We build automatic screwdriving cells and rent them to contract electronics assemblers. We need a machine-mounted electric servo screwdriver spindle with its controller, for M1.6 to M2.5 screws. The cell carries the spindle, feeds it onto the screw and gives the start signal. Cells run two shifts, change product weekly and come back worn. Torque and speed must therefore change by task without anyone touching the spindle. Operators change bits by hand, and a customer's fitter must be able to swap a spindle without opening it.

Spindles stand side by side on moving axes, up to 2.5 m of cable from their controllers, indoors at 5 to 40 °C.

The maker has milling, turning, sheet-metal and electronics assembly shops, and suppliers of castings, mouldings, extrusions, gears, springs, printed parts, heat treatment and coatings.

| Need | Target or limit |
|---|---|
| Torque | 0.08 to 0.35 N m, within ±10 % |
| Speed | 10 to 1,200 rpm, both ways |
| Duty | 20 screws a minute, 0.3 s each at final torque |
| Thrust on bit | 50 N |
| Bits | 5 mm round winged shank, 50 mm long |
| Cell's plate | 6 mm thick, two M5 threads 58 mm apart, 14 mm hole midway |
| Bit tip | at least 50 mm beyond the mounting face |
| Spindle, without cable plug | 82 x 40 mm across, 175 mm behind the mounting face, 0.65 kg |
| Controller, plugs in | 170 x 110 x 28 mm, on M4 screws, flat or on edge |
| Supply | 48 V DC, 150 W |
| Protection | spindle IP40, controller IP20 |
| Volume | 1,500 sets a year |
| Factory cost | 450 euros a set |

---

**How to know the torque**

The torque range decides the principle. A mechanical clutch holds one setting until somebody turns it, and the cell must change torque by task. A torque transducer at the bit would be the most direct answer, but it adds a costly sensor and its wiring to a 450 euro set. I read torque from motor current instead, and accept that gear friction becomes part of the reading. So everything between motor and bit must run freely and evenly.

Direct drive would have the least friction. A 24 mm stator, 32 mm long, is about what fits a 40 mm wide body with its case and a tube round it. It gives 0.06 N m per ampere at 6 ohms. For 0.35 N m it would need 5.8 A, and 5.8² x 6 is about 200 W of heat. Two planetary stages of 4.5 to 1 would turn the rotor at 24,300 rpm. One stage asks for 1,200 x 4.5 = 5,400 rpm. That is 565 rad/s, or 34 V of back-EMF, and leaves 14 V of the supply for current.

At 1.7 A the bit gets 1.7 x 0.06 x 4.5 x 0.87 = 0.399 N m, and I rate it at 0.39. The 0.87 is my estimate of the gears' efficiency. With the magnets 60 K warmer it is about 0.37. The duty is gentler: 0.3 s at 0.35 N m and a second of run-down at 0.08, every 3 s, average 0.12 N m (root mean square). The motor's lasting 0.85 A gives 0.20.

At 10 rpm the rotor makes only 0.75 turn a second. Hall switches give only six steps for each pair of magnet poles, which is too coarse for that, so I put an absolute angle sensor over a magnet on the rotor's tail.

**Everything on one axis in a square body**

From the cell's plate upward come output bearings, gears, motor, encoder and receptacle. A round 36 mm tube over this 31.6 mm bore would have a 2.2 mm wall, with no room for screws. A square one has corners for four M3 screws at the front and four M2.5 at the rear. Steel would bring the tube from about 165 g to 480 g and break the mass limit, so it is 6063 aluminium. Milling it from solid would turn more than 60 % of the bar into chips. An extrusion, sawn and machined only at its ends, serves the cost aim.

The 6061 flange is 73 x 36 x 21 mm and does the precise work. Its bearing seat and pilots are milled in one set-up. The tube only covers and carries the cap. Screw heads are sunk 0.5 mm below the mounting face.

**Thrust must miss the gears**

The bit's end rests on the output shaft. Thrust passes through the shaft's collar, the lower bearing's inner ring, a spacer and the upper 688 bearing to a snap ring in the flange. A wave spring adds 30 N of preload, so that bearing sees 80 N; its static rating is above 500 N, and a small light bearing may take a quarter of that, 125 N, endways. The carrier floats on two flats of the shaft and takes torque alone.

The bearings stand only 11 mm apart, while the tip is 62 mm below the lower one. A side pull of 5 N at the tip puts 5 x 73 / 11 = 33 N on the lower bearing. The bearing bears it, but the tip's sideways give is still to be worked out, and the buyer must still be asked how closely the cell aligns it with the screw.

A rubbing seal would add drag that the current cannot tell from screw torque. The shaft's collar runs instead in a bore with 0.25 mm of gap all round.

**Small gears, one housing**

Module 0.5 with 12, 15 and 42 teeth gives the 4.5 ratio. Each of three planets carries 102 / 3 / 3.11 = 11 N at the sun. Sun, planets and ring are case-hardened 16MnCr5; sun and planets are hobbed, the ring broached. The ring gear is also the gearbox housing, which saves a piece and a fit. Four M2.5 x 40 screws clamp it between flange and motor. Its walls beside the screw holes are only 0.65 mm, the price of a 31 mm housing; before release the hardened case's depth must be set so that they keep a tough core.

The planets run in grease on hardened dowels without bushes. A 22 N load, 4.1 mm from the carrier, bends a 3 mm pin to 34 MPa. If one planet took everything it would be about 100 MPa.

The stator and magnets are bought and bonded into our own turned case and onto our own shaft. The air gap is 0.3 mm, so the case's bores are turned in one chucking. One rotor bearing is bonded and locates the sun; the other slides under a wave spring.

**A chuck worked by hand**

The bit holder is a separate hardened tube, pinned and bonded to the shaft. In one piece with the shaft, the sleeve could not go on: its 8.1 mm land passes neither the shaft's 10 mm collar nor the holder's 10.5 mm nose. The holder's slot takes the bit's wings, and two balls hold the bit's groove. Pulling the sleeve 3 mm frees them. Its spring is 0.6 mm wire with three coils, about 0.6 N/mm, so the pull rises from 4 to 6 N. A worn holder needs its pin out and its bond broken, which is workshop work.

**One cable, and a flat controller**

Three phases, earth and four signal pairs fill a 12-contact M16 receptacle. The tool cable is 3 m long. Inside, the wires have enough slack for the receptacle to stand out of the tube while the cap goes on.

A board on edge would break the 28 mm height, so the 128 x 86 mm drive board lies flat. It stands on an extruded aluminium angle that also takes heat from the power stage through a soft pad. A bent 1 mm steel cover closes it. Two M2 screws hold the cover with one diameter of thread in the 2 mm base. That is enough for a cover, but they must not be overtightened.

**Order of building**

The shaft and bearings go into the flange, then carrier, planets and ring gear. The motor is built and its encoder zeroed on the bench, then lowered into mesh while the output is turned slowly. The four long screws go in from the flange's face. The harness is plugged in the open, the tube slides over it, and the cap closes the rear. The chuck comes last. To reach gears or motor, one takes the spindle off the plate first.

**Check against the brief**

- Torque: 0.37 N m warm by calculation, a thin margin that needs gears of at least 83 % efficiency; to be tested. So is the ±10 %, above all at 0.08 N m, where the current is only 0.34 A, and at 5 °C, where the grease drags most. Each set is calibrated against a torque meter.
- Speed: 1,200 rpm met by calculation, both ways: run-down needs 34 V + 0.34 A x 6 ohm = 36 V of 48 V; smoothness at 10 rpm to be tested.
- Duty: 0.12 N m against 0.20 lasting. Motor temperature is to be tested in 40 °C air, since heat leaves mainly through gearbox and flange. A thermistor stops the motor at 100 °C.
- Thrust: met, 80 N on the upper bearing with preload, against 125 N.
- Bits and plate: met, with a 5.01 mm bore for the 5 mm shank and two 5.5 mm holes 58 mm apart for the M5 screws. The 12 mm sleeve passes the 14 mm hole and starts 2 mm beyond the plate.
- Tip: met, 57 mm.
- Spindle size: met, 73 x 36 mm and 154.5 mm. Mass: about 0.57 kg by estimate, to be weighed.
- Controller: met, 150 x 99.6 x 24.5 mm with plugs; open slots take M4 screws flat or on edge.
- Supply: met, 1.8 A x 48 V = 86 W at most.
- Protection: the shaft's 0.25 mm gap suits IP40, and no controller window passes a 12.5 mm ball; both to be tested.
- Cable: length met, 3 m against 2.5 m. Its life on moving axes isn't shown; a cable rated for constant flexing must be chosen to suit their travel.
- Start signal and change of task: both come in at the controller's 20-way signal port; to be tested.
- Wear of gears and chuck over two shifts a day: to be tested.
- Swapping: met, two screws and one plug. The encoder's zero stays with the spindle, but nothing yet carries its torque calibration to another controller. Until its figures come with the spindle and can be loaded there, the fitter needs a torque meter to prove the ±10 %.
- Cost: not costed; parts and hours must still be priced against 450 euros. Current sensing, the extruded tube and the ring gear as housing serve it.
- Volume: the extrusions and the one small mould suit 1,500 a year.

design.py (build123d, millimetres) builds the pieces and their assembly, and ends with product, the parts list, where each made piece names the folder of its shop programs. Its other words: bodies: what moves as one, the first standing still; joins: how the copies of a body hold; joints: a tree, each at 0 in the pose drawn; after: joints that move first; holds_by: the pair that keeps a setting, or hand, or load; lifted: off the floor for this move; stops: copies that meet at the end of a range; couples: gears, screws, belts and cables; springs: their two ends; cables: drawn only; order: each copy with the way it comes from, and how far; show: about six seconds of the product at work; stands: false if it is held, hung or bolted down; mounted: what a wall, door or bench holds; comes_out: pulls right out; planet: wheels on a carrier; part_of: the larger machine; yearly: how many are made in a year; spec: the ratings, loads, sizes and flows of such a product; drives: what moves each axis; tools: tool points with their payload; tolerances: datums, sizes and fits that matter, by piece. Part 1 of 2:

FILE: design.py
"""Machine-mounted servo screwdriver spindle, 0.08 to 0.35 N m at 10 to 1,200 rpm, with its 48 V controller."""
import math

from build123d import *


# ---- Fits and fasteners
PLAY = 0.03  # off the shaft, in pilots and running fits
GRIP = 0.01  # on the shaft, in press fits
K5 = 0.005  # on the shaft, under a bearing
M6 = 0.005  # on a dowel pin
SUN_GRIP = 0.015  # on the rotor shaft, under the sun
BOND = 0.02  # the gap that retaining compound fills
LEAD = 0.3  # lead-in chamfer
EDGE, SEAM = 0.4, 0.2  # broken edges
PITCH = {2: 0.4, 2.5: 0.45, 3: 0.5}
CLEAR = {2: 2.2, 2.5: 2.7, 3: 3.4}
SUNK_HEAD = 2.24  # ISO 10642 head, in diameters
DOWEL, DOWEL_L, DOWEL_OUT, DOWEL_CLEAR = 2, 6, 2, 2.1  # spring pins that clock the pieces
SET_SCREW, SET_SCREW_L = 2, 3
PRESSED = 0.2  # a wave spring is drawn so far into its seat
GREASE = "lithium-soap PAO gear grease NLGI 2, -40 to 130 C"

# ---- Body
BODY, BODY_R = 36, 5
TUBE_L, CAP_T = 130, 5.5
TUBE_BORE = 31.6  # as extruded, within 0.3 of the middle
PILOT, PILOT_L = 32.6, 3  # centres the tube on flange and cap
FRONT_BORED, REAR_BORED = 36, 3.5  # the front is bored past the gearbox
CORNER = 13.6  # screws in the tube's corners
CORNERS = [(x * CORNER, y * CORNER) for x, y in ((1, 1), (-1, 1), (-1, -1), (1, -1))]
KEY_AT = (15.7, 9.5)  # dowel that keeps the flats flush
TUBE_THREAD, TUBE_DRILLED = 9, 12
CAP_RING = 28

# ---- Flange
FLANGE_L, FLANGE_T, FLANGE_FLAT, FLANGE_END, FLANGE_R = 73, 9, 33, 17, 1.5
MOUNT_SPAN, MOUNT_HOLE = 58, 5.5  # two M5 screws of the host machine
BOSS_TOP, SPIGOT_L = 19, 2
GAP_SEAL, LIP = 10.5, 1
TUBE_SCREW_SINK, TUBE_SCREW_BORE = 3.5, 6
GEAR_SCREW_SINK, GEAR_SCREW_BORE = 3, 5

# ---- Output shaft and its bearings
BEARING_BORE, SEAT, BEARING_W, BALL_ROW = 8, 16, 5, (12, 2)  # 688 ZZ
JOURNAL = BEARING_BORE + K5
COLLAR, COLLAR_L = 10, 2.5
SPACER_L, INNER_SPACER_OD, INNER_SPACER_ID = 6, 10.4, 8.1
# A wave spring on the flange's lip pushes the lower outer ring up, and through both bearings the upper one against the circlip, as the work's thrust does.
PRELOAD_OD, PRELOAD_ID, PRELOAD_GAP = 15.8, 13.5, COLLAR_L - LIP
STACK_TOP = COLLAR_L + 2 * BEARING_W + SPACER_L
SHIM_T, CLIP_T, CLIP_GROOVE, CLIP_RIM = 0.2, 1, 1.1, 1.3  # snap ring SW 8; the shim is chosen to suit
SEAT_CLIP_T, SEAT_GROOVE_W, SEAT_CLIP_RIM = 1.2, 1.3, 1.6  # snap ring SB 16
SHAFT_GROOVE, SEAT_GROOVE, SEAT_GROOVE_Z = 7.6, 16.5, STACK_TOP + SEAT_CLIP_T - SEAT_GROOVE_W
SHOULDER, DRIVE_D, DRIVE_FLATS, DRIVE_L, DRIVE_PLAY = 21, 7, 5, 5.5, 0.1
STUB_L, STUB_ROOT = 7, 0.5  # the holder slips on it, seats on the ground collar, and is pinned and bonded

# ---- Chuck; heights are from the flange's face. The socket takes the 5 mm winged shank ("801")
SHANK, BIT_L, BIT_OUT = 5, 50, 33
SOCKET_BORE = SHANK + 0.01  # ground; the shanks are made 0.01 to 0.04 under size
STUB = SOCKET_BORE - BOND
HOLDER_D, HOLDER_L = 8, 24
NOSE_D, NOSE_L = 10.5, 2  # the holder's collar carries the spring, guides the sleeve and stops it
PIN_D, PIN_Z, PIN_LEAD = 2, -3.5, 0.2
SLOT_W, SLOT_L = 1.6, 8  # takes wings up to 8 across
WING_T, WING_SPAN, WING_L = 1.5, 7, 5
BALL, BALL_Z, BALL_R, BALL_LIFT = 2, -13, 3, 0.55
BIT_GROOVE_R, BIT_GROOVE_DEPTH = 1.5, 0.5
BALL_HOLE, BALL_HOLE_TIP = 2.1, 1.85  # the drill stops short, and its lip keeps the ball
WIRE, WIRE_GROOVE, WIRE_Z = 0.8, 0.9, -11  # a DIN 7993 A8 ring
SLEEVE_D, SLEEVE_L, SLEEVE_TRAVEL = 12, 16, 3
GRIP_GROOVES, GRIP_GROOVE_R, GRIP_GROOVE_DEPTH = (2.2, 3.8, 5.4), 1.5, 0.1
LAND, RELIEF, SPRING_BORE, MOUTH_BORE = 8.1, 9.2, 9.9, 10.7  # inside the sleeve
SPRING_OD, SPRING_WIRE, SPRING_COILS, SPRING_L, SPRING_FREE = 9.5, 0.6, 3, 7.5, 14
SPRING_Z = NOSE_L - HOLDER_L
CAM = (RELIEF - LAND) / 2  # the cone that pushes the balls in and stops on the wire ring
SLEEVE_STOP = HOLDER_L + SPRING_Z + SLEEVE_TRAVEL  # these three are from the sleeve's mouth
SLEEVE_SEAT = HOLDER_L + SPRING_Z + SPRING_L
SLEEVE_CAM = HOLDER_L + WIRE_Z

# ---- Planetary stage, 4.5 : 1
MODULE, PRESSURE, BACKLASH, TOOTH_LEAD = 0.5, 20, 0.03, 0.5
SUN_Z, PLANET_Z, RING_Z = 12, 15, 42
SUN_SHIFT, PLANET_SHIFT, RING_SHIFT = 0.36, 0.2, 0.76
ORBIT, PLANET_ANGLES, GEAR_W = 7, (0, 120, 240), 8
RATIO = 1 + RING_Z / SUN_Z
SUN_BORE, PLANET_PIN, PLANET_PIN_L, PIN_SEAT = 3, 3, 12, 2.98
SUN_SEAT = SUN_BORE + SUN_GRIP  # this fit alone carries the motor's torque
PLANET_BORE = 3.04  # hard and ground, it runs in grease on the hardened pin with 0.03 to 0.05 of play
RING_OD, RING_BORE, RING_ROOT, RING_L = 31, 21, 23, 19
GEAR_SCREW_R, GEAR_SCREW_ANGLES, GEAR_KEY_ANGLE = 13.5, (0, 90, 180, 270), 45
CARRIER_D, CARRIER_T, CARRIER_HUB, CARRIER_L, FLATS_LEAD = 20, 4, 10, 6, 0.8
THRUST_OD, THRUST_ID, THRUST_T = 20.6, 8.5, 0.5

# ---- Motor
ROTOR_BEARING_BORE, ROTOR_SEAT, ROTOR_BEARING_W, ROTOR_BALL_ROW = 4, 9, 4, (6.5, 1.5)  # 684 ZZ
ROTOR_JOURNAL = ROTOR_BEARING_BORE + K5
FRONT_SEAT, REAR_SEAT = ROTOR_SEAT + BOND, ROTOR_SEAT + 0.01  # the front outer ring is bonded, the rear one slides under its spring
BEARING_LIP, BEARING_SHOULDER = 7.6, 5.4
ADAPTER_T, ADAPTER_SEAT, ADAPTER_THROAT = 6, 4, 11
CASE_OD, CASE_L, CASE_FRONT, CASE_SPIGOT_L = 28, 58, 23, 6
CASE_SCREW_ANGLES, CASE_SCREW_L, CASE_THREAD, CASE_DRILLED = (120, 210, 330), 5, 4, 5  # unevenly spaced, so that the ends fit one way only
STATOR_OD, STATOR_ID, STATOR_L, STATOR_FROM, STATOR_SLOTS = 24, 13, 32, 12, 9
STATOR_KEY_R, STATOR_KEY_W, STATOR_KEY_Z = 11.5, 2.2, 16  # a set screw in the stator's shallow groove brings its leads under the end bell's notch
COIL_OD, COIL_ID, COIL_END = 22, 14, 4.5
MAGNET_OD, ROTOR_BORE, ROTOR_COLLAR = 12.4, 6, 6.5
BELL_T, WAVE_OD, WAVE_ID, WAVE_GAP = 1.5, 8.8, 6.8, 2  # the gap strays from 1.8 to 2.45, and the spring's force from 11 to 6 N
BELL_HOLE = WAVE_ID - 0.3  # guides the mandrel that brings the rotor in through the wave spring
POST_D, POST_R, POST_L, POST_THREAD, POST_DRILLED = 4.6, 10.5, 9.5, 6, 7.5
WAY_W, WAY_R, WAY_ANGLE = 4, 9, 45  # the stator's leads, with their plug on, are laid into open notches in end bell and board
WAY_BUSH, WAY_BARB, WAY_SLIT = 3, 0.3, 1

# ---- Encoder
TAIL, TAIL_FLAT, HUB_D, HUB_L, HUB_SCREW_Z = 3, 1, 8, 6.5, 2
DISC, DISC_T, DISC_POCKET, SENSOR_GAP = 6, 2.5, 6.1, 2.5  # the chip takes 0.9 of the gap
BOARD_T, ENCODER_D, BOARD_WAY_R = 1.6, 26.5, 11.5
COVER_ID, COVER_WALL, COVER_LAP, COVER_ROOM, COVER_DRAFT, COVER_BOSS = 28.2, 1.2, 2, 2, 1, 4.6
SIGNAL_AT, SIGNAL_SOCKET = (0, -5.5), (10, 2.9, 4.25)  # JST SH, 8 ways
STATOR_AT, STATOR_SOCKET = (0, 4.4), (11.9, 4.5, 6)  # JST PH, 5 ways
PHASE_AT, PHASE_SOCKET = (0, 9.9), (7.9, 4.5, 6)  # JST PH, 3 ways
PLUG_WALL, PLUG_OUT, WINDOW_GAP = 0.5, 2, 0.5

# ---- Receptacle: M16 x 1, 12 contacts; it is fitted from inside, and the round collar on the cap is its nut
SOCKET_D, SOCKET_H, SOCKET_COLLAR, NUT_T = 16, 10, 20.5, 3.5
SOCKET_FLAT, SOCKET_PLAY, SOCKET_TAIL, CUP_L = 7.4, 0.2, 3, 3
SOCKET_KEY = 1.6
NUT_HOLE, NUT_HOLE_L = 1.2, 2  # for a pin spanner
TAG_T, TAG_R = 0.5, 12.5
CABLE_D, PLUG_NUT, PLUG_L, RELIEF_D, RELIEF_L = 7, 19, 33, 13, 48  # the tool cable and its plug

# ---- Heights above the flange's face
CARRIER_TOP = SHOULDER + CARRIER_L
RING_TOP = BOSS_TOP + RING_L
ADAPTER_Z = RING_TOP - SPIGOT_L
SUN_AT = ADAPTER_Z - THRUST_T - GEAR_W
CASE_Z = RING_TOP + ADAPTER_T
FRONT_BEARING_Z = ADAPTER_Z + ADAPTER_SEAT
STATOR_Z = CASE_Z + STATOR_FROM
CASE_TOP = CASE_Z + CASE_L
BELL_Z = CASE_TOP - CASE_SPIGOT_L
ENCODER_Z = CASE_TOP + BELL_T + POST_L
HUB_Z = ENCODER_Z - SENSOR_GAP - HUB_L
COVER_Z = CASE_TOP + BELL_T - COVER_LAP
COVER_H = ENCODER_Z + BOARD_T + COVER_ROOM + COVER_WALL - COVER_Z
CAP_Z = FLANGE_T + TUBE_L

# ---- Rotor shaft: heights from its nose
ROTOR_FRONT = FRONT_BEARING_Z + ROTOR_BEARING_W - SUN_AT
ROTOR_MAGNETS = STATOR_Z - SUN_AT
ROTOR_REAR = BELL_Z - SUN_AT
ROTOR_TAIL = HUB_Z - SUN_AT
ROTOR_L = ROTOR_TAIL + HUB_L - DISC_T - 0.5
ROTOR_STEP = 1.5

# ---- Controller: x along it, the upright at -y, the window at -x
BOX_L, BOX_W, BOX_H, BASE_T, BASE_R, HEEL_R, EAR_R = 150, 92, 24.5, 2, 0.5, 1.5, 1
EAR, EAR_SLOT, EAR_SLOT_L, EAR_SLOT_SPAN, SIDE_SLOT_Z = 8.5, 4.5, 7.5, 53, 13  # slots for M4
LID_T, LID_BEND, LID_GAP, LID_LIP = 1, 1, 0.5, 86
LID_L = BOX_L - 2 * EAR
TAB_W, TAB_L, LID_SCREW_X, LID_SCREW_HEAD = 31, 8, 71, (5, 1.5, 0.3)  # the head: across, high, and its edge's radius
LID_SCREW, LID_HOLE = 2, 2.8  # one diameter of thread in the base; the holes take up four bends
TAB_RELIEF = 1  # beside the tabs, so that they bend without tearing
PCB_L, PCB_W, PCB_Y, PCB_Z = 128, 86, 1, 6
PCB_TOP = PCB_Z + BOARD_T
PCB_HOLES = [(x, y) for x in (-58, 58) for y in (-37, 38)]
STANDOFF_HOLE = 4.2
SWITCH_Y, SERIAL_Y, END_FACE = 11, -9, -PCB_L / 2 - 0.8
END_WINDOW = [(-1, 20.5, 7.3, 18), (-16, 0, 7.3, 13), (-11.3, -5.8, 12, 17)]  # y from, to; z from, to; the sill lies 0.7 low, so that a plug passes
PORT_PITCH, PORT_DEPTH, PORT_FACE = 3, 9.9, PCB_Y + PCB_W / 2  # Micro-Fit 3.0 headers
PEG, PEG_L, PEG_BACK, PEG_IN = 3, 2.5, 4.6, 2.15  # their locating pegs: behind the mouth, inside the end pins
SUPPLY_X, MOTOR_X, ENCODER_X, SIGNALS_X, LAMP_X = 46, 29, 10, -21, -46  # ports on the far side
SIDE_WINDOWS = [(SUPPLY_X, 10.5, 7, 19.8), (MOTOR_X, 9, 7, 19), (ENCODER_X, 15, 7, 19), (SIGNALS_X, 33, 7, 19)]  # x, width, z from, to
TERMINAL_PITCH, TERMINAL_MOUTH = 3.81, (7.4, 6.5, 5.4)  # pluggable terminal block MC 1.5
LAMP_HOLE, LAMP_Z = 3.2, PCB_TOP + 2
PAD_AT, PAD_L, PAD_W, PAD_T = (44, -8), 20, 46, 4.5  # under the power stage
FILM_L, FILM_W, FILM_T, FILM_HOLE, PAD_ROOM, SOFT_R = 129, 87, 0.5, 5, 0.2, 2

# ---- Where the host machine holds the two
FACE = 59
SPINDLE = Location((0, 0, FACE))
BOX = Location((-104, -1, 21), (0, 0, 54))

UP = (Align.CENTER, Align.CENTER, Align.MIN)
DOWN = (Align.CENTER, Align.CENTER, Align.MAX)


def polar(r, angle):
    return r * math.cos(math.radians(angle)), r * math.sin(math.radians(angle))


GEAR_SCREWS = [polar(GEAR_SCREW_R, a) for a in GEAR_SCREW_ANGLES]
GEAR_KEY = polar(GEAR_SCREW_R, GEAR_KEY_ANGLE)
PLANETS = [polar(ORBIT, a) for a in PLANET_ANGLES]
POSTS = [(POST_R, 0), (-POST_R, 0)]
WAY_AT, BOARD_WAY_AT = polar(WAY_R, WAY_ANGLE), polar(BOARD_WAY_R, WAY_ANGLE)
BOARD_SOCKETS = {"Signal": (SIGNAL_AT, SIGNAL_SOCKET), "Stator": (STATOR_AT, STATOR_SOCKET), "Phase": (PHASE_AT, PHASE_SOCKET)}
CONTACTS = [polar(4.4, 230 + 40 * k) for k in range(9)] + [polar(1.7, 90 + 120 * k) for k in range(3)]


def steps(*rows):
    """Half section of a round piece, to revolve about z: a (diameter, from, to) for each step."""
    with BuildSketch(Plane.XZ) as section:
        for d, low, high in rows:
            with Locations((0, low)):
                Rectangle(d / 2, high - low, align=Align.MIN)
    return section.sketch


def rims(piece, *rows):
    """The round edges about z that have these (diameter, height)."""
    rounds = [e for e in piece.edges().filter_by(GeomType.CIRCLE) if math.hypot(e.arc_center.X, e.arc_center.Y) < 1e-4]
    return [e for e in rounds for d, z in rows if abs(2 * e.radius - d) < 1e-4 and abs(e.arc_center.Z - z) < 1e-4]


def outer_edges(piece, z):
    """The outline of the largest level face at this height."""
    return piece.faces().filter_by(Plane.XY).filter_by_position(Axis.Z, z - 1e-4, z + 1e-4).sort_by(SortBy.AREA)[-1].outer_wire().edges()


def blind_hole(d, depth, drill=None):
    """Solid of a hole that goes down from z = 0 and ends in the drill's point; drill: a tap's core size and depth."""
    core, deep = drill or (d, depth)
    with BuildSketch(Plane.XZ) as section:
        Polygon((0, 0), (0, -deep - 0.3 * core), (core / 2, -deep), (core / 2, 0), align=None)
        Rectangle(d / 2, depth, align=(Align.MIN, Align.MAX))
    with BuildPart() as hole:
        revolve(section.sketch, Axis.Z)
    return hole.part


def tapped_hole(d, thread, drilled):
    return blind_hole(d, thread, (d - PITCH[d], drilled))


def radial(angle, r, z):
    """A place on a round face, with its z pointing outward."""
    return Location(Plane((*polar(r, angle), z), x_dir=(0, 0, 1), z_dir=(*polar(1, angle), 0)))


def flank(teeth, shift, thinner, low, high, count):
    """Points (radius, angle from the tooth's middle) on an involute flank."""
    alpha, base = math.radians(PRESSURE), MODULE * teeth / 2 * math.cos(math.radians(PRESSURE))
    involute = lambda a: math.tan(a) - a
    half = (math.pi / 2 + 2 * shift * math.tan(alpha) - thinner / MODULE) / teeth + involute(alpha)
    radii = [max(low, base) + (high - max(low, base)) * k / (count - 1) for k in range(count)]
    return [(r, math.degrees(half - involute(math.acos(min(base / r, 1))))) for r in radii]


def tip_diameter(teeth, shift):
    return MODULE * (teeth + 2 + 2 * shift)


def toothed(teeth, shift, thinner, root=None, tip=None):
    """Outline of a spur gear with a tooth on +x."""
    tip = tip or tip_diameter(teeth, shift)
    root = root or tip - 4.5 * MODULE
    side = flank(teeth, shift, thinner, root / 2, tip / 2, 5)
    foot, top, pitch = side[0][1], side[-1][1], 360 / teeth
    with BuildSketch() as outline:
        with BuildLine():
            for middle in (k * pitch for k in range(teeth)):
                for way in (-1, 1):
                    Spline(*[polar(r, middle + way * a) for r, a in side])
                    if side[0][0] > root / 2 + 1e-6:
                        Line(polar(root / 2, middle + way * foot), polar(side[0][0], middle + way * foot))
                ThreePointArc(*[polar(tip / 2, middle + a) for a in (-top, 0, top)])
                ThreePointArc(*[polar(root / 2, middle + a) for a in (foot, pitch / 2, pitch - foot)])
        make_face()
    return outline.sketch


# ======== Body

def flange_outline():
    x, y = FLANGE_L / 2, FLANGE_END / 2
    half = [(FLANGE_FLAT / 2, -BODY / 2), (x, -y), (x, y), (FLANGE_FLAT / 2, BODY / 2)]
    with BuildSketch() as outline:
        Polygon(*half, *[(-u, -v) for u, v in half], align=None)
        fillet([v for v in outline.vertices() if abs(v.X) > FLANGE_FLAT], FLANGE_R)
    return outline.sketch


def body_outline():
    with BuildSketch() as outline:
        RectangleRounded(BODY, BODY, BODY_R)
    return outline.sketch


def make_flange():
    top = BOSS_TOP + SPIGOT_L
    with BuildPart() as flange:
        extrude(flange_outline(), FLANGE_T, dir=(0, 0, 1))
        chamfer(outer_edges(flange, 0) + outer_edges(flange, FLANGE_T), EDGE)
        revolve(steps((PILOT - PLAY, FLANGE_T, FLANGE_T + PILOT_L), (RING_OD, FLANGE_T, BOSS_TOP), (RING_BORE - PLAY, BOSS_TOP, top)), Axis.Z)
        revolve(steps((GAP_SEAL, 0, LIP), (SEAT, LIP, top), (SEAT_GROOVE, SEAT_GROOVE_Z, SEAT_GROOVE_Z + SEAT_GROOVE_W)), Axis.Z, mode=Mode.SUBTRACT)
        chamfer(rims(flange, (SEAT, top), (RING_BORE - PLAY, top), (PILOT - PLAY, FLANGE_T + PILOT_L)), LEAD)
        with Locations(Plane.XY.rotated((180, 0, 0))):
            with GridLocations(MOUNT_SPAN, 0, 2, 1):
                Hole(MOUNT_HOLE / 2)
            with Locations(*CORNERS):
                CounterBoreHole(CLEAR[3] / 2, TUBE_SCREW_BORE / 2, TUBE_SCREW_SINK)
            with Locations(*GEAR_SCREWS):
                CounterBoreHole(CLEAR[2.5] / 2, GEAR_SCREW_BORE / 2, GEAR_SCREW_SINK)
        with Locations((*KEY_AT, FLANGE_T), (*GEAR_KEY, BOSS_TOP)):
            add(blind_hole(DOWEL, DOWEL_L - DOWEL_OUT), mode=Mode.SUBTRACT)
    return flange.part


def make_tube():
    with BuildPart() as tube:
        extrude(body_outline(), TUBE_L)
        chamfer(outer_edges(tube, 0) + outer_edges(tube, TUBE_L), SEAM)
        revolve(steps((TUBE_BORE, 0, TUBE_L), (PILOT, 0, FRONT_BORED), (PILOT, TUBE_L - REAR_BORED, TUBE_L)), Axis.Z, mode=Mode.SUBTRACT)
        chamfer(rims(tube, (PILOT, 0), (PILOT, TUBE_L)), LEAD)
        for screw, z, turn in ((3, 0, 180), (2.5, TUBE_L, 0)):
            with Locations(*[Location((x, y, z), (turn, 0, 0)) for x, y in CORNERS]):
                add(tapped_hole(screw, TUBE_THREAD, TUBE_DRILLED), mode=Mode.SUBTRACT)
            with Locations(Location((*KEY_AT, z), (turn, 0, 0))):
                add(blind_hole(DOWEL_CLEAR, DOWEL_OUT + 1), mode=Mode.SUBTRACT)
    return tube.part


def socket_hole():
    """The receptacle's panel hole; its flat keeps the receptacle from turning."""
    with BuildSketch() as hole:
        Circle((SOCKET_D + SOCKET_PLAY) / 2)
        split(bisect_by=Plane.XZ.offset(-SOCKET_FLAT - SOCKET_PLAY / 2))
    return hole.sketch


def make_rear_cap():
    with BuildPart() as cap:
        extrude(body_outline(), CAP_T)
        chamfer(outer_edges(cap, 0) + outer_edges(cap, CAP_T), SEAM)
        revolve(steps((PILOT - PLAY, -PILOT_L, 0)), Axis.Z)
        revolve(steps((CAP_RING, -PILOT_L, 0)), Axis.Z, mode=Mode.SUBTRACT)
        chamfer(rims(cap, (PILOT - PLAY, -PILOT_L)), LEAD)
        extrude(socket_hole(), CAP_T, dir=(0, 0, 1), mode=Mode.SUBTRACT)
        with Locations(*[(x, y, CAP_T) for x, y in CORNERS]):
            CounterSinkHole(CLEAR[2.5] / 2, SUNK_HEAD * 2.5 / 2, counter_sink_angle=90)
        with Locations(Location((*KEY_AT, 0), (180, 0, 0))):
            add(blind_hole(DOWEL, DOWEL_L - DOWEL_OUT), mode=Mode.SUBTRACT)
    return cap.part


# ======== Output shaft and chuck

def drive_outline(play=0):
    with BuildSketch() as outline:
        Circle((DRIVE_D - play) / 2)
        Rectangle(2 * DRIVE_D, DRIVE_FLATS - play, mode=Mode.INTERSECT)
    return outline.sketch


def make_output_shaft():
    """Its origin lies in the flange's face, under the collar."""
    groove, top = STACK_TOP + SHIM_T, SHOULDER + DRIVE_L
    with BuildPart() as shaft:
        revolve(steps((STUB, -STUB_L, 0), (COLLAR, 0, COLLAR_L), (JOURNAL, COLLAR_L, groove), (SHAFT_GROOVE, groove, groove + CLIP_GROOVE),
                      (JOURNAL, groove + CLIP_GROOVE, SHOULDER), (DRIVE_D - DRIVE_PLAY, SHOULDER, top)), Axis.Z)
        chamfer(rims(shaft, (STUB, -STUB_L), (JOURNAL, SHOULDER), (DRIVE_D - DRIVE_PLAY, top)), LEAD)
        fillet(rims(shaft, (STUB, 0)), STUB_ROOT)
        with Locations(*[(0, way * (DRIVE_FLATS - DRIVE_PLAY + JOURNAL) / 2, SHOULDER) for way in (1, -1)]):
            Box(JOURNAL, JOURNAL, DRIVE_L, align=UP, mode=Mode.SUBTRACT)
        with Locations(radial(270, STUB / 2, PIN_Z)):
            CounterSinkHole(PIN_D / 2, PIN_D / 2 + 2 * PIN_LEAD, counter_sink_angle=90)
    return shaft.part


def make_inner_spacer():
    return make_chamfered_ring(INNER_SPACER_OD, INNER_SPACER_ID, SPACER_L)


def make_bit_holder():
    """Its origin is the end that meets the shaft's collar."""
    outside = HOLDER_D - PLAY
    with BuildPart() as holder:
        revolve(steps((outside, SPRING_Z, 0), (NOSE_D, -HOLDER_L, SPRING_Z)), Axis.Z)
        Hole(SOCKET_BORE / 2)
        chamfer(rims(holder, (outside, 0), (NOSE_D, -HOLDER_L), (SOCKET_BORE, -HOLDER_L)), LEAD)
        chamfer(rims(holder, (SOCKET_BORE, 0)), STUB_ROOT)
        with BuildSketch(Plane.XZ):
            with Locations((HOLDER_D / 2, WIRE_Z)):
                Rectangle(WIRE, WIRE_GROOVE)
        revolve(axis=Axis.Z, mode=Mode.SUBTRACT)
        with Locations((0, 0, -HOLDER_L)):
            Box(2 * HOLDER_D, SLOT_W, SLOT_L, align=UP, mode=Mode.SUBTRACT)
        with Locations(radial(270, outside / 2, PIN_Z)):
            CounterSinkHole(PIN_D / 2, PIN_D / 2 + PIN_LEAD, counter_sink_angle=90)
        with Locations(*[radial(a, HOLDER_D / 2, BALL_Z) for a in (90, 270)]):
            add(blind_hole(BALL_HOLE, HOLDER_D / 2 - BALL_HOLE_TIP - 0.3 * BALL_HOLE), mode=Mode.SUBTRACT)
    return holder.part


def make_sleeve():
    with BuildPart() as sleeve:
        Cylinder(SLEEVE_D / 2, SLEEVE_L, align=UP)
        chamfer(sleeve.edges().filter_by(GeomType.CIRCLE), LEAD)
        revolve(steps((MOUTH_BORE, 0, SLEEVE_STOP), (SPRING_BORE, SLEEVE_STOP, SLEEVE_SEAT), (LAND, SLEEVE_SEAT, SLEEVE_CAM),
                      (RELIEF, SLEEVE_CAM, SLEEVE_L)), Axis.Z, mode=Mode.SUBTRACT)
        chamfer(rims(sleeve, (RELIEF, SLEEVE_L)), WIRE / 2)  # lets the spread wire ring reach its groove
        with Locations((0, 0, SLEEVE_CAM)):
            Cone(LAND / 2, RELIEF / 2, CAM, align=DOWN, mode=Mode.SUBTRACT)
        with Locations(*[(0, 0, z) for z in GRIP_GROOVES]):
            Torus(SLEEVE_D / 2 + GRIP_GROOVE_R - GRIP_GROOVE_DEPTH, GRIP_GROOVE_R, mode=Mode.SUBTRACT)
    return sleeve.part


def make_ring(outside, inside, thick, gap=0):
    """A washer, shim, spring or, with a gap, a snap ring."""
    with BuildPart() as ring:
        Cylinder(outside / 2, thick, align=UP)
        Hole(inside / 2)
        if gap:
            Box(outside, gap, 2 * thick, align=(Align.MIN, Align.CENTER, Align.CENTER), mode=Mode.SUBTRACT)
    return ring.part


def make_chamfered_ring(outside, inside, wide):
    with BuildPart() as ring:
        Cylinder(outside / 2, wide, align=UP)
        Hole(inside / 2)
        chamfer(ring.edges().filter_by(GeomType.CIRCLE), LEAD / 2)
    return ring.part


def make_bearing_ring(outside, inside, wide, row, mode):
    """The inner ring with its race, or the outer ring with its shields and the row of balls, which is drawn as one hoop"""
    pitch, ball = row
    with BuildPart() as ring:
        add(make_chamfered_ring(outside, inside, wide))
        with Locations((0, 0, wide / 2)):
            Torus(pitch / 2, (ball + PLAY * (mode == Mode.SUBTRACT)) / 2, mode=mode)
    return ring.part


def make_spring_pin(d, length):
    with BuildPart() as pin:
        Cylinder(d / 2, length, align=UP)
        chamfer(pin.edges().filter_by(GeomType.CIRCLE), d / 10)
        Hole(0.3 * d)
        Box(d, d / 10, length, align=(Align.MIN, Align.CENTER, Align.MIN), mode=Mode.SUBTRACT)
    return pin.part


def make_lead_bush():
    """An open snap bush: it is slit from end to end toward +x, and its barbed legs catch under the end bell."""
    grip = CASE_SPIGOT_L + BELL_T + 0.2
    with BuildPart() as bush:
        revolve(steps((WAY_W - 0.1, -grip, 0), (WAY_W + 1.5, 0, 0.8)), Axis.Z)
        with Locations((0, 0, -grip)):
            Cone(WAY_W / 2 - 0.2, WAY_W / 2 + WAY_BARB, 1.5, align=DOWN)
        Hole(WAY_BUSH / 2)
        with Locations((0, 0, -grip)), PolarLocations(0, 2, angular_range=180):
            Box(2 * WAY_W, 0.8, grip + 2, mode=Mode.SUBTRACT)
        Box(WAY_W, WAY_SLIT, 3 * grip, align=(Align.MIN, Align.CENTER, Align.CENTER), mode=Mode.SUBTRACT)
    return bush.part


def make_sleeve_spring():
    return make_ring(SPRING_OD, SPRING_OD - 2 * SPRING_WIRE, SPRING_L)


def make_wire_ring():
    with BuildPart() as ring:
        with BuildSketch(Plane.XZ):
            with Locations((HOLDER_D / 2, 0)):
                Circle(WIRE / 2)
        revolve(axis=Axis.Z, revolution_arc=330)
    return ring.part


def make_ball():
    with BuildPart() as ball:
        Sphere(BALL / 2)
    return ball.part


def make_bit():
    """A PH1 bit on the 5 mm winged shank, its tip at the origin."""
    shank, point, point_l, flute_l, web = SOCKET_BORE - PLAY, 1.8, 2.4, 9, 0.35
    tip = -HOLDER_L - BIT_OUT
    with BuildPart() as bit:
        Cone(point / 2, shank / 2, point_l, align=UP)
        revolve(steps((shank, point_l, BIT_L)), Axis.Z)
        chamfer(rims(bit, (shank, BIT_L)), EDGE)
        with Locations((0, 0, BALL_Z - tip)):
            Torus(shank / 2 + BIT_GROOVE_R - BIT_GROOVE_DEPTH, BIT_GROOVE_R, mode=Mode.SUBTRACT)
        with Locations((0, 0, BIT_OUT + (SLOT_L - WING_L) / 2)):
            Box(WING_SPAN, WING_T, WING_L, align=UP)
        run_out = shank / 2 / math.sqrt(2) - web
        for x, y in ((1, 1), (-1, 1), (-1, -1), (1, -1)):
            with BuildSketch() as flute:
                with Locations((x * (web + SHANK / 2), y * (web + SHANK / 2))):
                    Rectangle(SHANK, SHANK)
            extrude(flute.sketch, flute_l + 1, dir=(x * run_out, y * run_out, flute_l), mode=Mode.SUBTRACT)
    return bit.part


# ======== Planetary stage

def make_ring_gear():
    with BuildPart() as ring:
        Cylinder(RING_OD / 2, RING_L, align=UP)
        Hole(RING_BORE / 2)
        chamfer(rims(ring, (RING_OD, 0), (RING_OD, RING_L)), LEAD)
        chamfer(rims(ring, (RING_BORE, 0), (RING_BORE, RING_L)), TOOTH_LEAD)
        extrude(toothed(RING_Z, RING_SHIFT, -BACKLASH, RING_BORE - 0.2, RING_ROOT), RING_L, dir=(0, 0, 1), mode=Mode.SUBTRACT)
        with Locations(*GEAR_SCREWS):
            Hole(CLEAR[2.5] / 2)
        with Locations(GEAR_KEY):
            Hole(DOWEL_CLEAR / 2)
    return ring.part


def make_carrier():
    with BuildPart() as carrier:
        revolve(steps((CARRIER_HUB, 0, CARRIER_L), (CARRIER_D, CARRIER_L - CARRIER_T, CARRIER_L)), Axis.Z)
        chamfer(rims(carrier, (CARRIER_HUB, 0), (CARRIER_D, CARRIER_L - CARRIER_T), (CARRIER_D, CARRIER_L)), LEAD)
        extrude(drive_outline(), CARRIER_L, dir=(0, 0, 1), mode=Mode.SUBTRACT)
        Cone(DRIVE_FLATS / 2 + FLATS_LEAD, DRIVE_FLATS / 2 - FLATS_LEAD, 2 * FLATS_LEAD, align=UP, mode=Mode.SUBTRACT)
        with Locations(*[(x, y, CARRIER_L) for x, y in PLANETS]):
            CounterSinkHole(PIN_SEAT / 2, PIN_SEAT / 2 + LEAD, counter_sink_angle=90)
    return carrier.part


def make_gear(teeth, shift, bore):
    """The teeth are chamfered at both ends, so that they find their mesh."""
    tip = tip_diameter(teeth, shift)
    with BuildPart() as gear:
        extrude(toothed(teeth, shift, BACKLASH), GEAR_W, dir=(0, 0, 1))
        with BuildSketch(Plane.XZ):
            with Locations((tip / 2 + TOOTH_LEAD, 0), (tip / 2 + TOOTH_LEAD, GEAR_W)):
                RegularPolygon(2 * TOOTH_LEAD, 4)
        revolve(axis=Axis.Z, mode=Mode.SUBTRACT)
        Hole(bore / 2)
        chamfer(rims(gear, (bore, 0), (bore, GEAR_W)), LEAD)
    return gear.part


def make_sun():
    return make_gear(SUN_Z, SUN_SHIFT, SUN_BORE)


def make_planet():
    return make_gear(PLANET_Z, PLANET_SHIFT, PLANET_BORE)


def make_thrust_washer():
    return make_ring(THRUST_OD, THRUST_ID, THRUST_T)


# ======== Motor and encoder

def make_motor_adapter():
    plate = SPIGOT_L + ADAPTER_T
    top, seat_top = plate + CASE_SPIGOT_L, ADAPTER_SEAT + ROTOR_BEARING_W
    with BuildPart() as adapter:
        revolve(steps((RING_BORE - PLAY, 0, SPIGOT_L), (RING_OD, SPIGOT_L, plate), (CASE_FRONT - PLAY, plate, top)), Axis.Z)
        revolve(steps((BEARING_LIP, 0, top), (FRONT_SEAT, ADAPTER_SEAT, top), (ADAPTER_THROAT, seat_top, top)), Axis.Z, mode=Mode.SUBTRACT)
        chamfer(rims(adapter, (RING_BORE - PLAY, 0), (RING_OD, SPIGOT_L), (RING_OD, plate), (CASE_FRONT - PLAY, top), (FRONT_SEAT, seat_top)), LEAD)
        with Locations(*GEAR_SCREWS):
            Hole(2.5 / 2)
        with Locations(GEAR_KEY):
            Hole(DOWEL / 2)
        with Locations(*[radial(a, CASE_FRONT / 2, plate + CASE_SPIGOT_L / 2) for a in CASE_SCREW_ANGLES]):
            add(tapped_hole(2, CASE_THREAD, CASE_DRILLED), mode=Mode.SUBTRACT)
    return adapter.part


def make_motor_case():
    with BuildPart() as case:
        Cylinder(CASE_OD / 2, CASE_L, align=UP)
        revolve(steps((CASE_FRONT, 0, STATOR_FROM), (STATOR_OD, STATOR_FROM, CASE_L)), Axis.Z, mode=Mode.SUBTRACT)
        chamfer(rims(case, (CASE_OD, 0), (CASE_FRONT, 0), (CASE_OD, CASE_L), (STATOR_OD, CASE_L)), LEAD)
        with Locations(*[radial(a, CASE_OD / 2, z) for a in CASE_SCREW_ANGLES for z in (CASE_SPIGOT_L / 2, CASE_L - CASE_SPIGOT_L / 2)]):
            CounterSinkHole(CLEAR[2] / 2, SUNK_HEAD * 2 / 2, CASE_SCREW_L, counter_sink_angle=90)
        with Locations(radial(0, CASE_OD / 2, STATOR_FROM + STATOR_KEY_Z)):
            Hole(SET_SCREW / 2, CASE_SCREW_L)
    return case.part


def lead_way(r):
    """The open notch for the stator's leads, its round end r from the axis."""
    with BuildSketch() as way:
        with Locations(polar(r + CASE_OD / 2, WAY_ANGLE)):
            SlotCenterToCenter(CASE_OD, WAY_W, rotation=WAY_ANGLE)
    return way.sketch


def make_end_bell():
    top = CASE_SPIGOT_L + BELL_T
    with BuildPart() as bell:
        revolve(steps((STATOR_OD - PLAY, 0, CASE_SPIGOT_L), (CASE_OD, CASE_SPIGOT_L, top)), Axis.Z)
        revolve(steps((BELL_HOLE, 0, top), (REAR_SEAT, 0, ROTOR_BEARING_W + WAVE_GAP)), Axis.Z, mode=Mode.SUBTRACT)
        chamfer(rims(bell, (STATOR_OD - PLAY, 0), (REAR_SEAT, 0), (CASE_OD, top)), LEAD)
        with Locations(*[(x, y, top) for x, y in POSTS]):
            Cylinder(POST_D / 2, POST_L, align=UP)
        with Locations(*[(x, y, top + POST_L) for x, y in POSTS]):
            add(tapped_hole(2, POST_THREAD, POST_DRILLED), mode=Mode.SUBTRACT)
        extrude(lead_way(WAY_R), top, dir=(0, 0, 1), mode=Mode.SUBTRACT)
        with Locations(*[radial(a, STATOR_OD / 2, CASE_SPIGOT_L / 2) for a in CASE_SCREW_ANGLES]):
            add(tapped_hole(2, CASE_THREAD, CASE_DRILLED), mode=Mode.SUBTRACT)
    return bell.part


def make_rotor_shaft():
    collar = ROTOR_FRONT + ROTOR_STEP
    with BuildPart() as shaft:
        revolve(steps((SUN_SEAT, 0, GEAR_W), (ROTOR_JOURNAL, GEAR_W, ROTOR_FRONT), (BEARING_SHOULDER, ROTOR_FRONT, collar),
                      (ROTOR_COLLAR, collar, ROTOR_MAGNETS), (ROTOR_BORE - PLAY, ROTOR_MAGNETS, ROTOR_REAR - ROTOR_STEP),
                      (BEARING_SHOULDER, ROTOR_REAR - ROTOR_STEP, ROTOR_REAR), (ROTOR_JOURNAL, ROTOR_REAR, ROTOR_TAIL), (TAIL - PLAY, ROTOR_TAIL, ROTOR_L)), Axis.Z)
        chamfer(rims(shaft, (SUN_SEAT, 0), (TAIL - PLAY, ROTOR_L)), LEAD)
        chamfer(rims(shaft, (ROTOR_JOURNAL, GEAR_W), (ROTOR_JOURNAL, ROTOR_TAIL)), LEAD / 2)
        with Locations((0, -TAIL_FLAT, ROTOR_TAIL)):
            Box(TAIL, TAIL, HUB_L, align=(Align.CENTER, Align.MAX, Align.MIN), mode=Mode.SUBTRACT)
    return shaft.part


def stator_slots():
    with BuildSketch() as slots:
        Circle(COIL_OD / 2 - 0.5)
        Circle(COIL_ID / 2 + 0.3, mode=Mode.SUBTRACT)
        with PolarLocations(STATOR_OD / 4, STATOR_SLOTS):
            Rectangle(STATOR_OD / 2, 2.2, mode=Mode.SUBTRACT)
    return slots.sketch


def make_stator():
    with BuildPart() as stator:
        Cylinder((STATOR_OD - PLAY) / 2, STATOR_L, align=UP)
        Hole(STATOR_ID / 2)
        extrude(stator_slots(), STATOR_L, dir=(0, 0, 1), mode=Mode.SUBTRACT)
        with Locations((STATOR_KEY_R, 0, 0)):
            Box(STATOR_KEY_W, STATOR_KEY_W, STATOR_L, align=(Align.MIN, Align.CENTER, Align.MIN), mode=Mode.SUBTRACT)
    return stator.part


def make_winding():
    with BuildPart() as winding:
        with BuildSketch(Plane.XZ):
            with Locations(*[((COIL_OD + COIL_ID) / 4, z) for z in (-COIL_END / 2, STATOR_L + COIL_END / 2)]):
                RectangleRounded((COIL_OD - COIL_ID) / 2, COIL_END, 1.2)
        revolve(axis=Axis.Z)
        extrude(stator_slots(), STATOR_L, dir=(0, 0, 1))
    return winding.part


def make_magnet_hub():
    with BuildPart() as hub:
        Cylinder(HUB_D / 2, HUB_L, align=UP)
        revolve(steps((TAIL, 0, HUB_L), (DISC_POCKET, HUB_L - DISC_T, HUB_L)), Axis.Z, mode=Mode.SUBTRACT)
        chamfer(rims(hub, (HUB_D, 0), (HUB_D, HUB_L), (TAIL, 0)), LEAD)
        with Locations(radial(270, HUB_D / 2, HUB_SCREW_Z)):
            Hole(SET_SCREW / 2, HUB_D / 2)
    return hub.part


def make_encoder_magnet():
    with BuildPart() as magnet:
        Cylinder(DISC / 2, DISC_T, align=UP)
        chamfer(magnet.edges().filter_by(GeomType.CIRCLE), 0.2)
    return magnet.part


def make_encoder_board():
    with BuildPart() as board:
        Cylinder(ENCODER_D / 2, BOARD_T, align=UP)
        with Locations(*POSTS):
            Hole(CLEAR[2] / 2)
        extrude(lead_way(BOARD_WAY_R), BOARD_T, dir=(0, 0, 1), mode=Mode.SUBTRACT)
    return board.part


def cover_room():
    """What the encoder cover's core forms: the room inside it, less the two bosses that press the board."""
    roof = COVER_H - COVER_WALL
    with BuildPart() as room:
        with BuildSketch():
            Circle(COVER_ID / 2 + COVER_LAP * math.tan(math.radians(COVER_DRAFT)))
        extrude(amount=roof, taper=COVER_DRAFT)
        fillet(room.edges().sort_by(Axis.Z)[-1], COVER_WALL / 2)
        with BuildSketch(Plane.XY.offset(roof)):
            with Locations(*POSTS):
                Circle(COVER_BOSS / 2)
        extrude(amount=-COVER_ROOM, mode=Mode.SUBTRACT)
        fillet([e for e in room.edges(Select.LAST) if abs(e.center().Z - roof) < 1e-4 and e.length < 2 * math.pi * COVER_BOSS], COVER_WALL / 3)
    return room.part


def cover_windows():
    """Openings round the sockets; one runs on over the board's notch, so that the cover comes down over the plugged leads."""
    with BuildSketch() as windows:
        for at, (long, wide, _) in BOARD_SOCKETS.values():
            with Locations(at):
                Rectangle(long + 2 * WINDOW_GAP, wide + 2 * WINDOW_GAP)
        with Locations((0, BOARD_WAY_AT[1] - WAY_W / 2)):
            Rectangle(ENCODER_D / 2, ENCODER_D / 2, align=Align.MIN)
        Circle(ENCODER_D / 2, mode=Mode.INTERSECT)
        fillet(windows.vertices().filter_by(lambda v: v.Y < PHASE_AT[1]), WINDOW_GAP)
    return windows.sketch


def make_encoder_cover():
    with BuildPart() as cover:
        with BuildSketch():
            Circle(COVER_ID / 2 + COVER_WALL)
        extrude(amount=COVER_H, taper=COVER_DRAFT)
        fillet(cover.edges().sort_by(Axis.Z)[-1], 1.5 * COVER_WALL)
        add(cover_room(), mode=Mode.SUBTRACT)
        with BuildSketch():
            add(cover_windows())
            with Locations(*POSTS):
                Circle(CLEAR[2] / 2)
        extrude(amount=COVER_H, mode=Mode.SUBTRACT)
    return cover.part


def make_board_socket(long, wide, high):
    """An upright JST header; the rib keys its plug."""
    with BuildPart() as socket:
        Box(long, wide, high, align=UP)
        with Locations((0, 0, 2 * PLUG_WALL)):
            Box(long - 2 * PLUG_WALL, wide - 2 * PLUG_WALL, high, align=UP, mode=Mode.SUBTRACT)
        with Locations((long / 4, wide / 2 - PLUG_WALL, 0)):
            Box(1, PLUG_WALL, high, align=UP)
    return socket.part


def make_board_plug(long, wide, high):
    with BuildPart() as plug:
        with Locations((0, 0, 2 * PLUG_WALL)):
            Box(long - 2 * PLUG_WALL + 2 * GRIP, wide - 2 * PLUG_WALL, high, align=UP)
        with Locations((0, 0, high)):
            Box(long, wide - 2 * PLUG_WALL, PLUG_OUT, align=UP)
        with Locations((long / 4, wide / 2 - PLUG_WALL, 0)):
            Box(1, PLUG_WALL, high, align=UP, mode=Mode.SUBTRACT)
    return plug.part


# ======== Receptacle and tool cable

def make_receptacle():
    """Its origin lies in the cap's top face. The thread's turns are shallow rings"""
    seat, tail, mouth = -CAP_T - TAG_T, -CAP_T - SOCKET_TAIL, SOCKET_D - 3
    with BuildPart() as shell:
        revolve(steps((SOCKET_D, seat, SOCKET_H), (SOCKET_COLLAR, tail, seat)), Axis.Z)
        chamfer(rims(shell, (SOCKET_D, SOCKET_H), (SOCKET_COLLAR, tail)), EDGE)
        with BuildSketch(Plane.XZ):
            with Locations(*[(SOCKET_D / 2, z) for z in range(SOCKET_H - 6, SOCKET_H - 1)]):
                Polygon((-0.1, 0.5), (0, 0.05), (0.1, 0.5), (0, 0.95), align=None)
        revolve(axis=Axis.Z, mode=Mode.SUBTRACT)
        revolve(steps((mouth - 1, tail, 0), (mouth, 0, SOCKET_H)), Axis.Z, mode=Mode.SUBTRACT)
        with Locations((0, SOCKET_FLAT + 1, seat)):
            Box(SOCKET_D, 2, SOCKET_H - seat, align=UP, mode=Mode.SUBTRACT)
        with Locations((0, mouth / 2, NUT_T)):
            Cylinder(SOCKET_KEY / 2, SOCKET_H - NUT_T - 1, align=UP)
    return shell.part


def make_receptacle_insert():
    tail = -CAP_T - SOCKET_TAIL
    with BuildPart() as insert:
        revolve(steps((SOCKET_D - 4, tail, 0), (SOCKET_D - 3, 0, NUT_T - 1)), Axis.Z)
        with BuildSketch(Plane.XY.offset(tail - CUP_L)):
            with Locations(*CONTACTS):
                Circle(0.5)
        extrude(amount=CUP_L - tail + SOCKET_H - 2)
    return insert.part


def make_receptacle_nut():
    with BuildPart() as nut:
        Cylinder(SOCKET_COLLAR / 2, NUT_T, align=UP)
        chamfer(rims(nut, (SOCKET_COLLAR, NUT_T)), EDGE)
        Hole(SOCKET_D / 2)
        with Locations((0, 0, NUT_T)), PolarLocations((SOCKET_D + SOCKET_COLLAR - 2 * EDGE) / 4, 2):
            Hole(NUT_HOLE / 2, NUT_HOLE_L)
    return nut.part


def make_earth_tag():
    with BuildPart() as tag:
        with BuildSketch():
            Circle(SOCKET_COLLAR / 2)
            Rectangle(TAG_R + TAG_T / 2, 3, align=(Align.MIN, Align.CENTER))
            Circle((SOCKET_D + SOCKET_PLAY) / 2, mode=Mode.SUBTRACT)
        extrude(amount=-TAG_T)
        with Locations((TAG_R, 0, 0)):
            Box(TAG_T, 3, SOCKET_TAIL + CUP_L, align=DOWN)
    return tag.part


def make_tool_plug():
    """Its mouth is at the origin. The M16 x 1 coupling nut, which turns on it, is drawn in one with the shell"""
    with BuildPart() as plug:
        revolve(steps((PLUG_NUT, 0, 8), (15, 8, 23), (14, 23, PLUG_L)), Axis.Z)
        chamfer(rims(plug, (PLUG_NUT, 0), (PLUG_NUT, 8)), 0.6)
        revolve(steps((SOCKET_D, 0, 7), (RELIEF_D - 2, PLUG_L - 5, PLUG_L)), Axis.Z, mode=Mode.SUBTRACT)
        revolve(steps((SOCKET_D - 3.2, 1, 7)), Axis.Z)
        with Locations((0, (SOCKET_D - 3) / 2, 1)):
            Cylinder(SOCKET_KEY / 2 + 0.1, 6, align=UP, mode=Mode.SUBTRACT)
        with Locations((0, 0, 14), (0, 0, 16), (0, 0, 18)):
            Torus(7.7, 0.6, mode=Mode.SUBTRACT)
        with Locations(*[(x, y, 1) for x, y in CONTACTS]):
            Cylinder(0.55, 6, align=UP, mode=Mode.SUBTRACT)
    return plug.part


def make_strain_relief():
    with BuildPart() as relief:
        revolve(steps((RELIEF_D - 2, -5, 0), (RELIEF_D, 0, RELIEF_L), (RELIEF_D + 1, RELIEF_L - 2, RELIEF_L)), Axis.Z)
        Hole(CABLE_D / 2)
        with Locations(*[radial(a, RELIEF_D / 2, z) for a in (0, 180) for z in (8, 23, 38)], *[radial(a, RELIEF_D / 2, z) for a in (90, 270) for z in (15, 31)]):
            Box(10, 3, RELIEF_D - CABLE_D + 2, mode=Mode.SUBTRACT)
    return relief.part


# ======== Controller

def base_section():
    with BuildSketch(Plane.YZ) as section:
        with Locations((-BOX_W / 2, 0)):
            Rectangle(BOX_W, BASE_T, align=Align.MIN)
            Rectangle(BASE_T, BOX_H, align=Align.MIN)
        for corner, r in (((-BOX_W / 2, 0), HEEL_R), ((BASE_T - BOX_W / 2, BASE_T), BASE_R)):
            fillet(section.vertices().sort_by_distance(corner)[0], r)
    return section.sketch


def make_controller_base():
    with BuildPart() as base:
        extrude(base_section(), BOX_L / 2, both=True)
        with BuildSketch():
            with GridLocations(BOX_L, EAR_SLOT_SPAN, 2, 2):
                SlotOverall(2 * EAR_SLOT_L, EAR_SLOT)
            with GridLocations(2 * LID_SCREW_X, 0, 2, 1):
                Circle(LID_SCREW / 2)
            with Locations(*PCB_HOLES):
                Circle(STANDOFF_HOLE / 2)
        extrude(amount=BASE_T, mode=Mode.SUBTRACT)
        with BuildSketch(Plane.XZ.offset(BOX_W / 2)):
            with Locations((-BOX_L / 2, SIDE_SLOT_Z), (BOX_L / 2, SIDE_SLOT_Z)):
                SlotOverall(2 * EAR_SLOT_L, EAR_SLOT)
            with Locations((0, BOX_H)):
                Rectangle(LID_LIP + 2 * LID_GAP, 2 * LID_T)
        extrude(amount=-BASE_T, mode=Mode.SUBTRACT)
        corners = base.edges().filter_by(lambda e: abs(abs(e.center().X) - BOX_L / 2) < 1e-4 and abs(e.length - BASE_T) < 1e-4)
        fillet(corners, EAR_R)
    return base.part


LID_OUTER = LID_BEND + LID_T
LID_FRONT = -BOX_W / 2 + BASE_T + BASE_R  # the edge that lies along the base's upright


def bend(plane, centre, quadrant):
    """Section of a quarter bend in the controller's cover."""
    with BuildSketch(plane) as section:
        with Locations(centre):
            Circle(LID_OUTER)
            Circle(LID_BEND, mode=Mode.SUBTRACT)
            Rectangle(LID_OUTER, LID_OUTER, align=[Align.MIN if q > 0 else Align.MAX for q in quadrant], mode=Mode.INTERSECT)
    return section.sketch

def make_controller_cover():
    x, y, z = LID_L / 2 - LID_OUTER, BOX_W / 2 - LID_OUTER, BOX_H - LID_OUTER  # where the bends begin
    foot = BASE_T + LID_OUTER
    with BuildPart() as cover:
        with BuildSketch(Plane.XY.offset(BOX_H)):
            with Locations((0, LID_FRONT)):
                Rectangle(2 * x, y - LID_FRONT, align=(Align.CENTER, Align.MIN))
                Rectangle(LID_LIP, BASE_T + BASE_R, align=(Align.CENTER, Align.MAX))
        extrude(amount=-LID_T)
        for way in (1, -1):
            extrude(bend(Plane.XZ.offset(-y), (way * x, z), (way, 1)), y - LID_FRONT, dir=(0, -1, 0))
            with BuildSketch(Plane.YZ.offset(way * LID_L / 2)):
                with Locations((LID_FRONT, BASE_T)):
                    Rectangle(BOX_W / 2 - LID_FRONT, z - BASE_T, align=Align.MIN)
                with Locations((0, BASE_T)):
                    Rectangle(TAB_W + 2 * TAB_RELIEF, 2 * (LID_OUTER + LID_T / 2), mode=Mode.SUBTRACT)
                with Locations((0, foot)):
                    Rectangle(TAB_W, LID_T, align=(Align.CENTER, Align.MIN))
                for left, right, low, high in END_WINDOW if way < 0 else ():
                    with Locations((left, low)):
                        Rectangle(right - left, high - low, align=Align.MIN, mode=Mode.SUBTRACT)
            extrude(amount=-way * LID_T)
            extrude(bend(Plane.XZ, (way * (LID_L / 2 + LID_BEND), foot), (-way, -1)), TAB_W / 2, both=True)
            with BuildSketch(Plane.XY.offset(BASE_T)):
                with Locations((way * (LID_L + LID_BEND + TAB_L) / 2, 0)):
                    Rectangle(TAB_L - LID_BEND, TAB_W)
                with Locations((way * LID_SCREW_X, 0)):
                    Circle(LID_HOLE / 2, mode=Mode.SUBTRACT)
            extrude(amount=LID_T)
        extrude(bend(Plane.YZ, (y, z), (1, 1)), x, both=True)
        with BuildSketch(Plane.XZ.offset(-BOX_W / 2)):
            with Locations((0, BASE_T)):
                Rectangle(LID_L - 2 * (LID_T + LID_GAP), z - BASE_T, align=(Align.CENTER, Align.MIN))
            for middle, wide, low, high in SIDE_WINDOWS:
                with Locations((middle, low)):
                    Rectangle(wide, high - low, align=(Align.CENTER, Align.MIN), mode=Mode.SUBTRACT)
            with Locations((LAMP_X, LAMP_Z)):
                Circle(LAMP_HOLE / 2, mode=Mode.SUBTRACT)
        extrude(amount=LID_T)
    return cover.part


def port_pegs(columns):
    """Where a Micro-Fit header's pegs stand, from the middle of its mouth."""
    x = (columns - 1) * PORT_PITCH / 2 - PEG_IN
    return [(-x, -PEG_BACK), (x, -PEG_BACK)] if x > 0 else [(0, -PEG_BACK)]


def make_drive_board():
    with BuildPart() as board:
        with BuildSketch():
            with Locations((0, PCB_Y)):
                Rectangle(PCB_L, PCB_W)
            with Locations(*PCB_HOLES):
                Circle(3.2 / 2, mode=Mode.SUBTRACT)
            for x, y, turn, columns in ((END_FACE, SERIAL_Y, 90, 4), (MOTOR_X, PORT_FACE, 0, 2), (ENCODER_X, PORT_FACE, 0, 4), (SIGNALS_X, PORT_FACE, 0, 10)):
                with Locations(Location((x, y), turn)), Locations(*port_pegs(columns)):
                    Circle(PEG / 2, mode=Mode.SUBTRACT)
        extrude(amount=BOARD_T)
    return board.part


def make_insulator():
    with BuildPart() as film:
        with BuildSketch():
            with Locations((0, PCB_Y)):
                RectangleRounded(FILM_L, FILM_W, SOFT_R)
            with Locations(*PCB_HOLES):
                Circle(FILM_HOLE / 2, mode=Mode.SUBTRACT)
            with Locations(PAD_AT):
                RectangleRounded(PAD_L + 2 * PAD_ROOM, PAD_W + 2 * PAD_ROOM, SOFT_R, mode=Mode.SUBTRACT)
        extrude(amount=FILM_T)
    return film.part


def make_thermal_pad():
    with BuildPart() as pad:
        with BuildSketch():
            RectangleRounded(PAD_L, PAD_W, SOFT_R)
        extrude(amount=PAD_T)
    return pad.part


def port_height(rows):
    return rows * PORT_PITCH + 1.4


def make_port(columns, rows):
    """A right-angle Micro-Fit 3.0 header: its mouth at y = 0 faces +y, the latch's ramp is on top."""
    high = port_height(rows)
    with BuildPart() as port:
        Box((columns - 1) * PORT_PITCH + 6.65, PORT_DEPTH, high, align=(Align.CENTER, Align.MAX, Align.MIN))
        with BuildSketch(Plane.XZ):
            with Locations((0, high / 2)), GridLocations(PORT_PITCH, PORT_PITCH, columns, rows):
                Rectangle(2.5, 2.5)
        extrude(amount=6.5, mode=Mode.SUBTRACT)
        with BuildSketch(Plane.YZ):
            Polygon((-3, high), (-0.5, high), (-2.4, high + 1), (-3, high + 1), align=None)
        extrude(amount=0.8, both=True)
        with Locations(*port_pegs(columns)):
            Cylinder((PEG - 0.1) / 2, PEG_L, align=DOWN)
    return port.part


def make_port_plug(columns, rows):
    """Its plug, in the header's coordinates, with the latch's hook behind the ramp."""
    high = port_height(rows)
    with BuildPart() as plug:
        with Locations((0, 0, 0.2)):
            Box(columns * PORT_PITCH + 0.85, 9, high - 0.2, align=(Align.CENTER, Align.MIN, Align.MIN))
        with BuildSketch(Plane.XZ):
            with Locations((0, high / 2)), GridLocations(PORT_PITCH, PORT_PITCH, columns, rows):
                Rectangle(2.4, 2.4)
        extrude(amount=6)
        with BuildSketch(Plane.YZ):
            Polygon((6, high), (7.5, high), (7.5, high + 2.1), (-4.8, high + 2.1), (-4.8, high + 1.2), (-3.6, high + 0.5), (-3.05, high + 0.5),
                    (-3.05, high + 1.2), (6, high + 1.2), align=None)
        extrude(amount=1.7, both=True)
    return plug.part


def make_supply_header():
    """A two-pole header for a screw plug, its mouth at y = 0."""
    with BuildPart() as header:
        Box(9, 9.2, 7.25, align=(Align.CENTER, Align.MAX, Align.MIN))
        with Locations((0, 0, 1)):
            Box(*TERMINAL_MOUTH, align=(Align.CENTER, Align.MAX, Align.MIN), mode=Mode.SUBTRACT)
        with Locations((0, -4, 3)), GridLocations(TERMINAL_PITCH, 0, 2, 1):
            Box(0.8, 6, 0.8)
    return header.part


def make_supply_plug():
    """In the header's coordinates; the machine's 48 V lead is screwed into it."""
    wide, deep, high = TERMINAL_MOUTH
    with BuildPart() as plug:
        with Locations((0, 0, 0.3)):
            Box(8.4, 9.6, 11.1, align=(Align.CENTER, Align.MIN, Align.MIN))
        with Locations((0, 0, 1)):
            Box(wide + 2 * GRIP, deep - 0.2, high, align=(Align.CENTER, Align.MAX, Align.MIN))
        for place, size in (((0, -4, 3), (0.8, 7, 0.8)), ((0, 9.6, 4), (2.6, 12, 3))):
            with Locations(place), GridLocations(TERMINAL_PITCH, 0, 2, 1):
                Box(*size, mode=Mode.SUBTRACT)
        with Locations((0, 5.5, 11.4)), GridLocations(TERMINAL_PITCH, 0, 2, 1):
            Hole(1.4, 2)
    return plug.part


def make_address_switch():
    """An eight-way piano switch, the tips of its keys at y = 0."""
    with BuildPart() as switch:
        with Locations((0, -1.8, 0)):
            Box(21.9, 10.8, 10, align=(Align.CENTER, Align.MAX, Align.MIN))
        with Locations((0, -1.8, 6.2)):
            Box(20.4, 2, 0.8, align=UP, mode=Mode.SUBTRACT)
        with Locations((0, 0, 7.4)), GridLocations(2.54, 0, 8, 1):
            Box(1.4, 1.8, 2.4, align=(Align.CENTER, Align.MAX, Align.MIN))
    return switch.part


# ======== Standard parts

def make_cap_screw(d, length):
    head, key = {2.5: (4.5, 2), 3: (5.5, 2.5)}[d]
    with BuildPart() as screw:
        revolve(steps((d, -length, 0), (head, 0, d)), Axis.Z)
        chamfer(rims(screw, (d, -length), (head, d)), d / 10)
        with BuildSketch(Plane.XY.offset(d)):
            RegularPolygon(key / 2, 6, major_radius=False)
        extrude(amount=-0.55 * d, mode=Mode.SUBTRACT)
    return screw.part


def make_sunk_screw(d, length):
    with BuildPart() as screw:
        Cylinder(d / 2, length, align=DOWN)
        chamfer(rims(screw, (d, -length)), d / 10)
        Cone(d / 2, SUNK_HEAD * d / 2, (SUNK_HEAD - 1) * d / 2, align=DOWN)
        with BuildSketch():
            RegularPolygon(0.3 * d, 6, major_radius=False)
        extrude(amount=-0.44 * d, mode=Mode.SUBTRACT)
    return screw.part


def make_pan_screw(d, length, size=None):
    head, high, edge = size or {2: (4, 1.6, 0.8), 3: (5.6, 2.4, 1.2)}[d]
    with BuildPart() as screw:
        revolve(steps((d, -length, 0), (head, 0, high)), Axis.Z)
        fillet(rims(screw, (head, high)), edge)
        chamfer(rims(screw, (d, -length)), d / 10)
        with BuildSketch(Plane.XY.offset(high)):
            Rectangle(0.55 * head, d / 4)
            Rectangle(d / 4, 0.55 * head)
        extrude(amount=-0.55 * high, mode=Mode.SUBTRACT)
    return screw.part


def make_set_screw(d, length):
    with BuildPart() as screw:
        Cylinder(d / 2, length, align=DOWN)
        chamfer(rims(screw, (d, -length)), d / 8)
        with BuildSketch():
            RegularPolygon(0.225 * d, 6, major_radius=False)
        extrude(amount=-0.6 * d, mode=Mode.SUBTRACT)
    return screw.part


def make_dowel(d, length):
    with BuildPart() as dowel:
        Cylinder(d / 2, length, align=UP)
        chamfer(dowel.edges().filter_by(GeomType.CIRCLE), d / 10)
    return dowel.part


def at(z, xy=(0, 0), turn=0, flip=False):
    """A place in the spindle, z above the flange's face."""
    return SPINDLE * Location((*xy, z), (0, 0, turn)) * Location((0, 0, 0), (180 * flip, 0, 0))


def on_board(x, y, turn=0):
    """A place on top of the drive board."""
    return BOX * Location((x, y, PCB_TOP), (0, 0, turn))


OUTPUT_BEARINGS = (COLLAR_L, STACK_TOP - BEARING_W)
ROTOR_BEARINGS = (FRONT_BEARING_Z, BELL_Z)
CASE_SCREWS = [radial(a, CASE_OD / 2, z) for z in (CASE_Z + CASE_SPIGOT_L / 2, CASE_TOP - CASE_SPIGOT_L / 2) for a in CASE_SCREW_ANGLES]
ENCODER_TOP = ENCODER_Z + BOARD_T
FLOOR = -BOX.position.Z  # in the controller's heights
LOOP_AT, LOOP_R, LOOP_QUARTERS = (120, 80), 25, 10
LYING_PLUG = BOX * Location((-22, 108, FLOOR + PLUG_NUT / 2), (0, 90, 0))
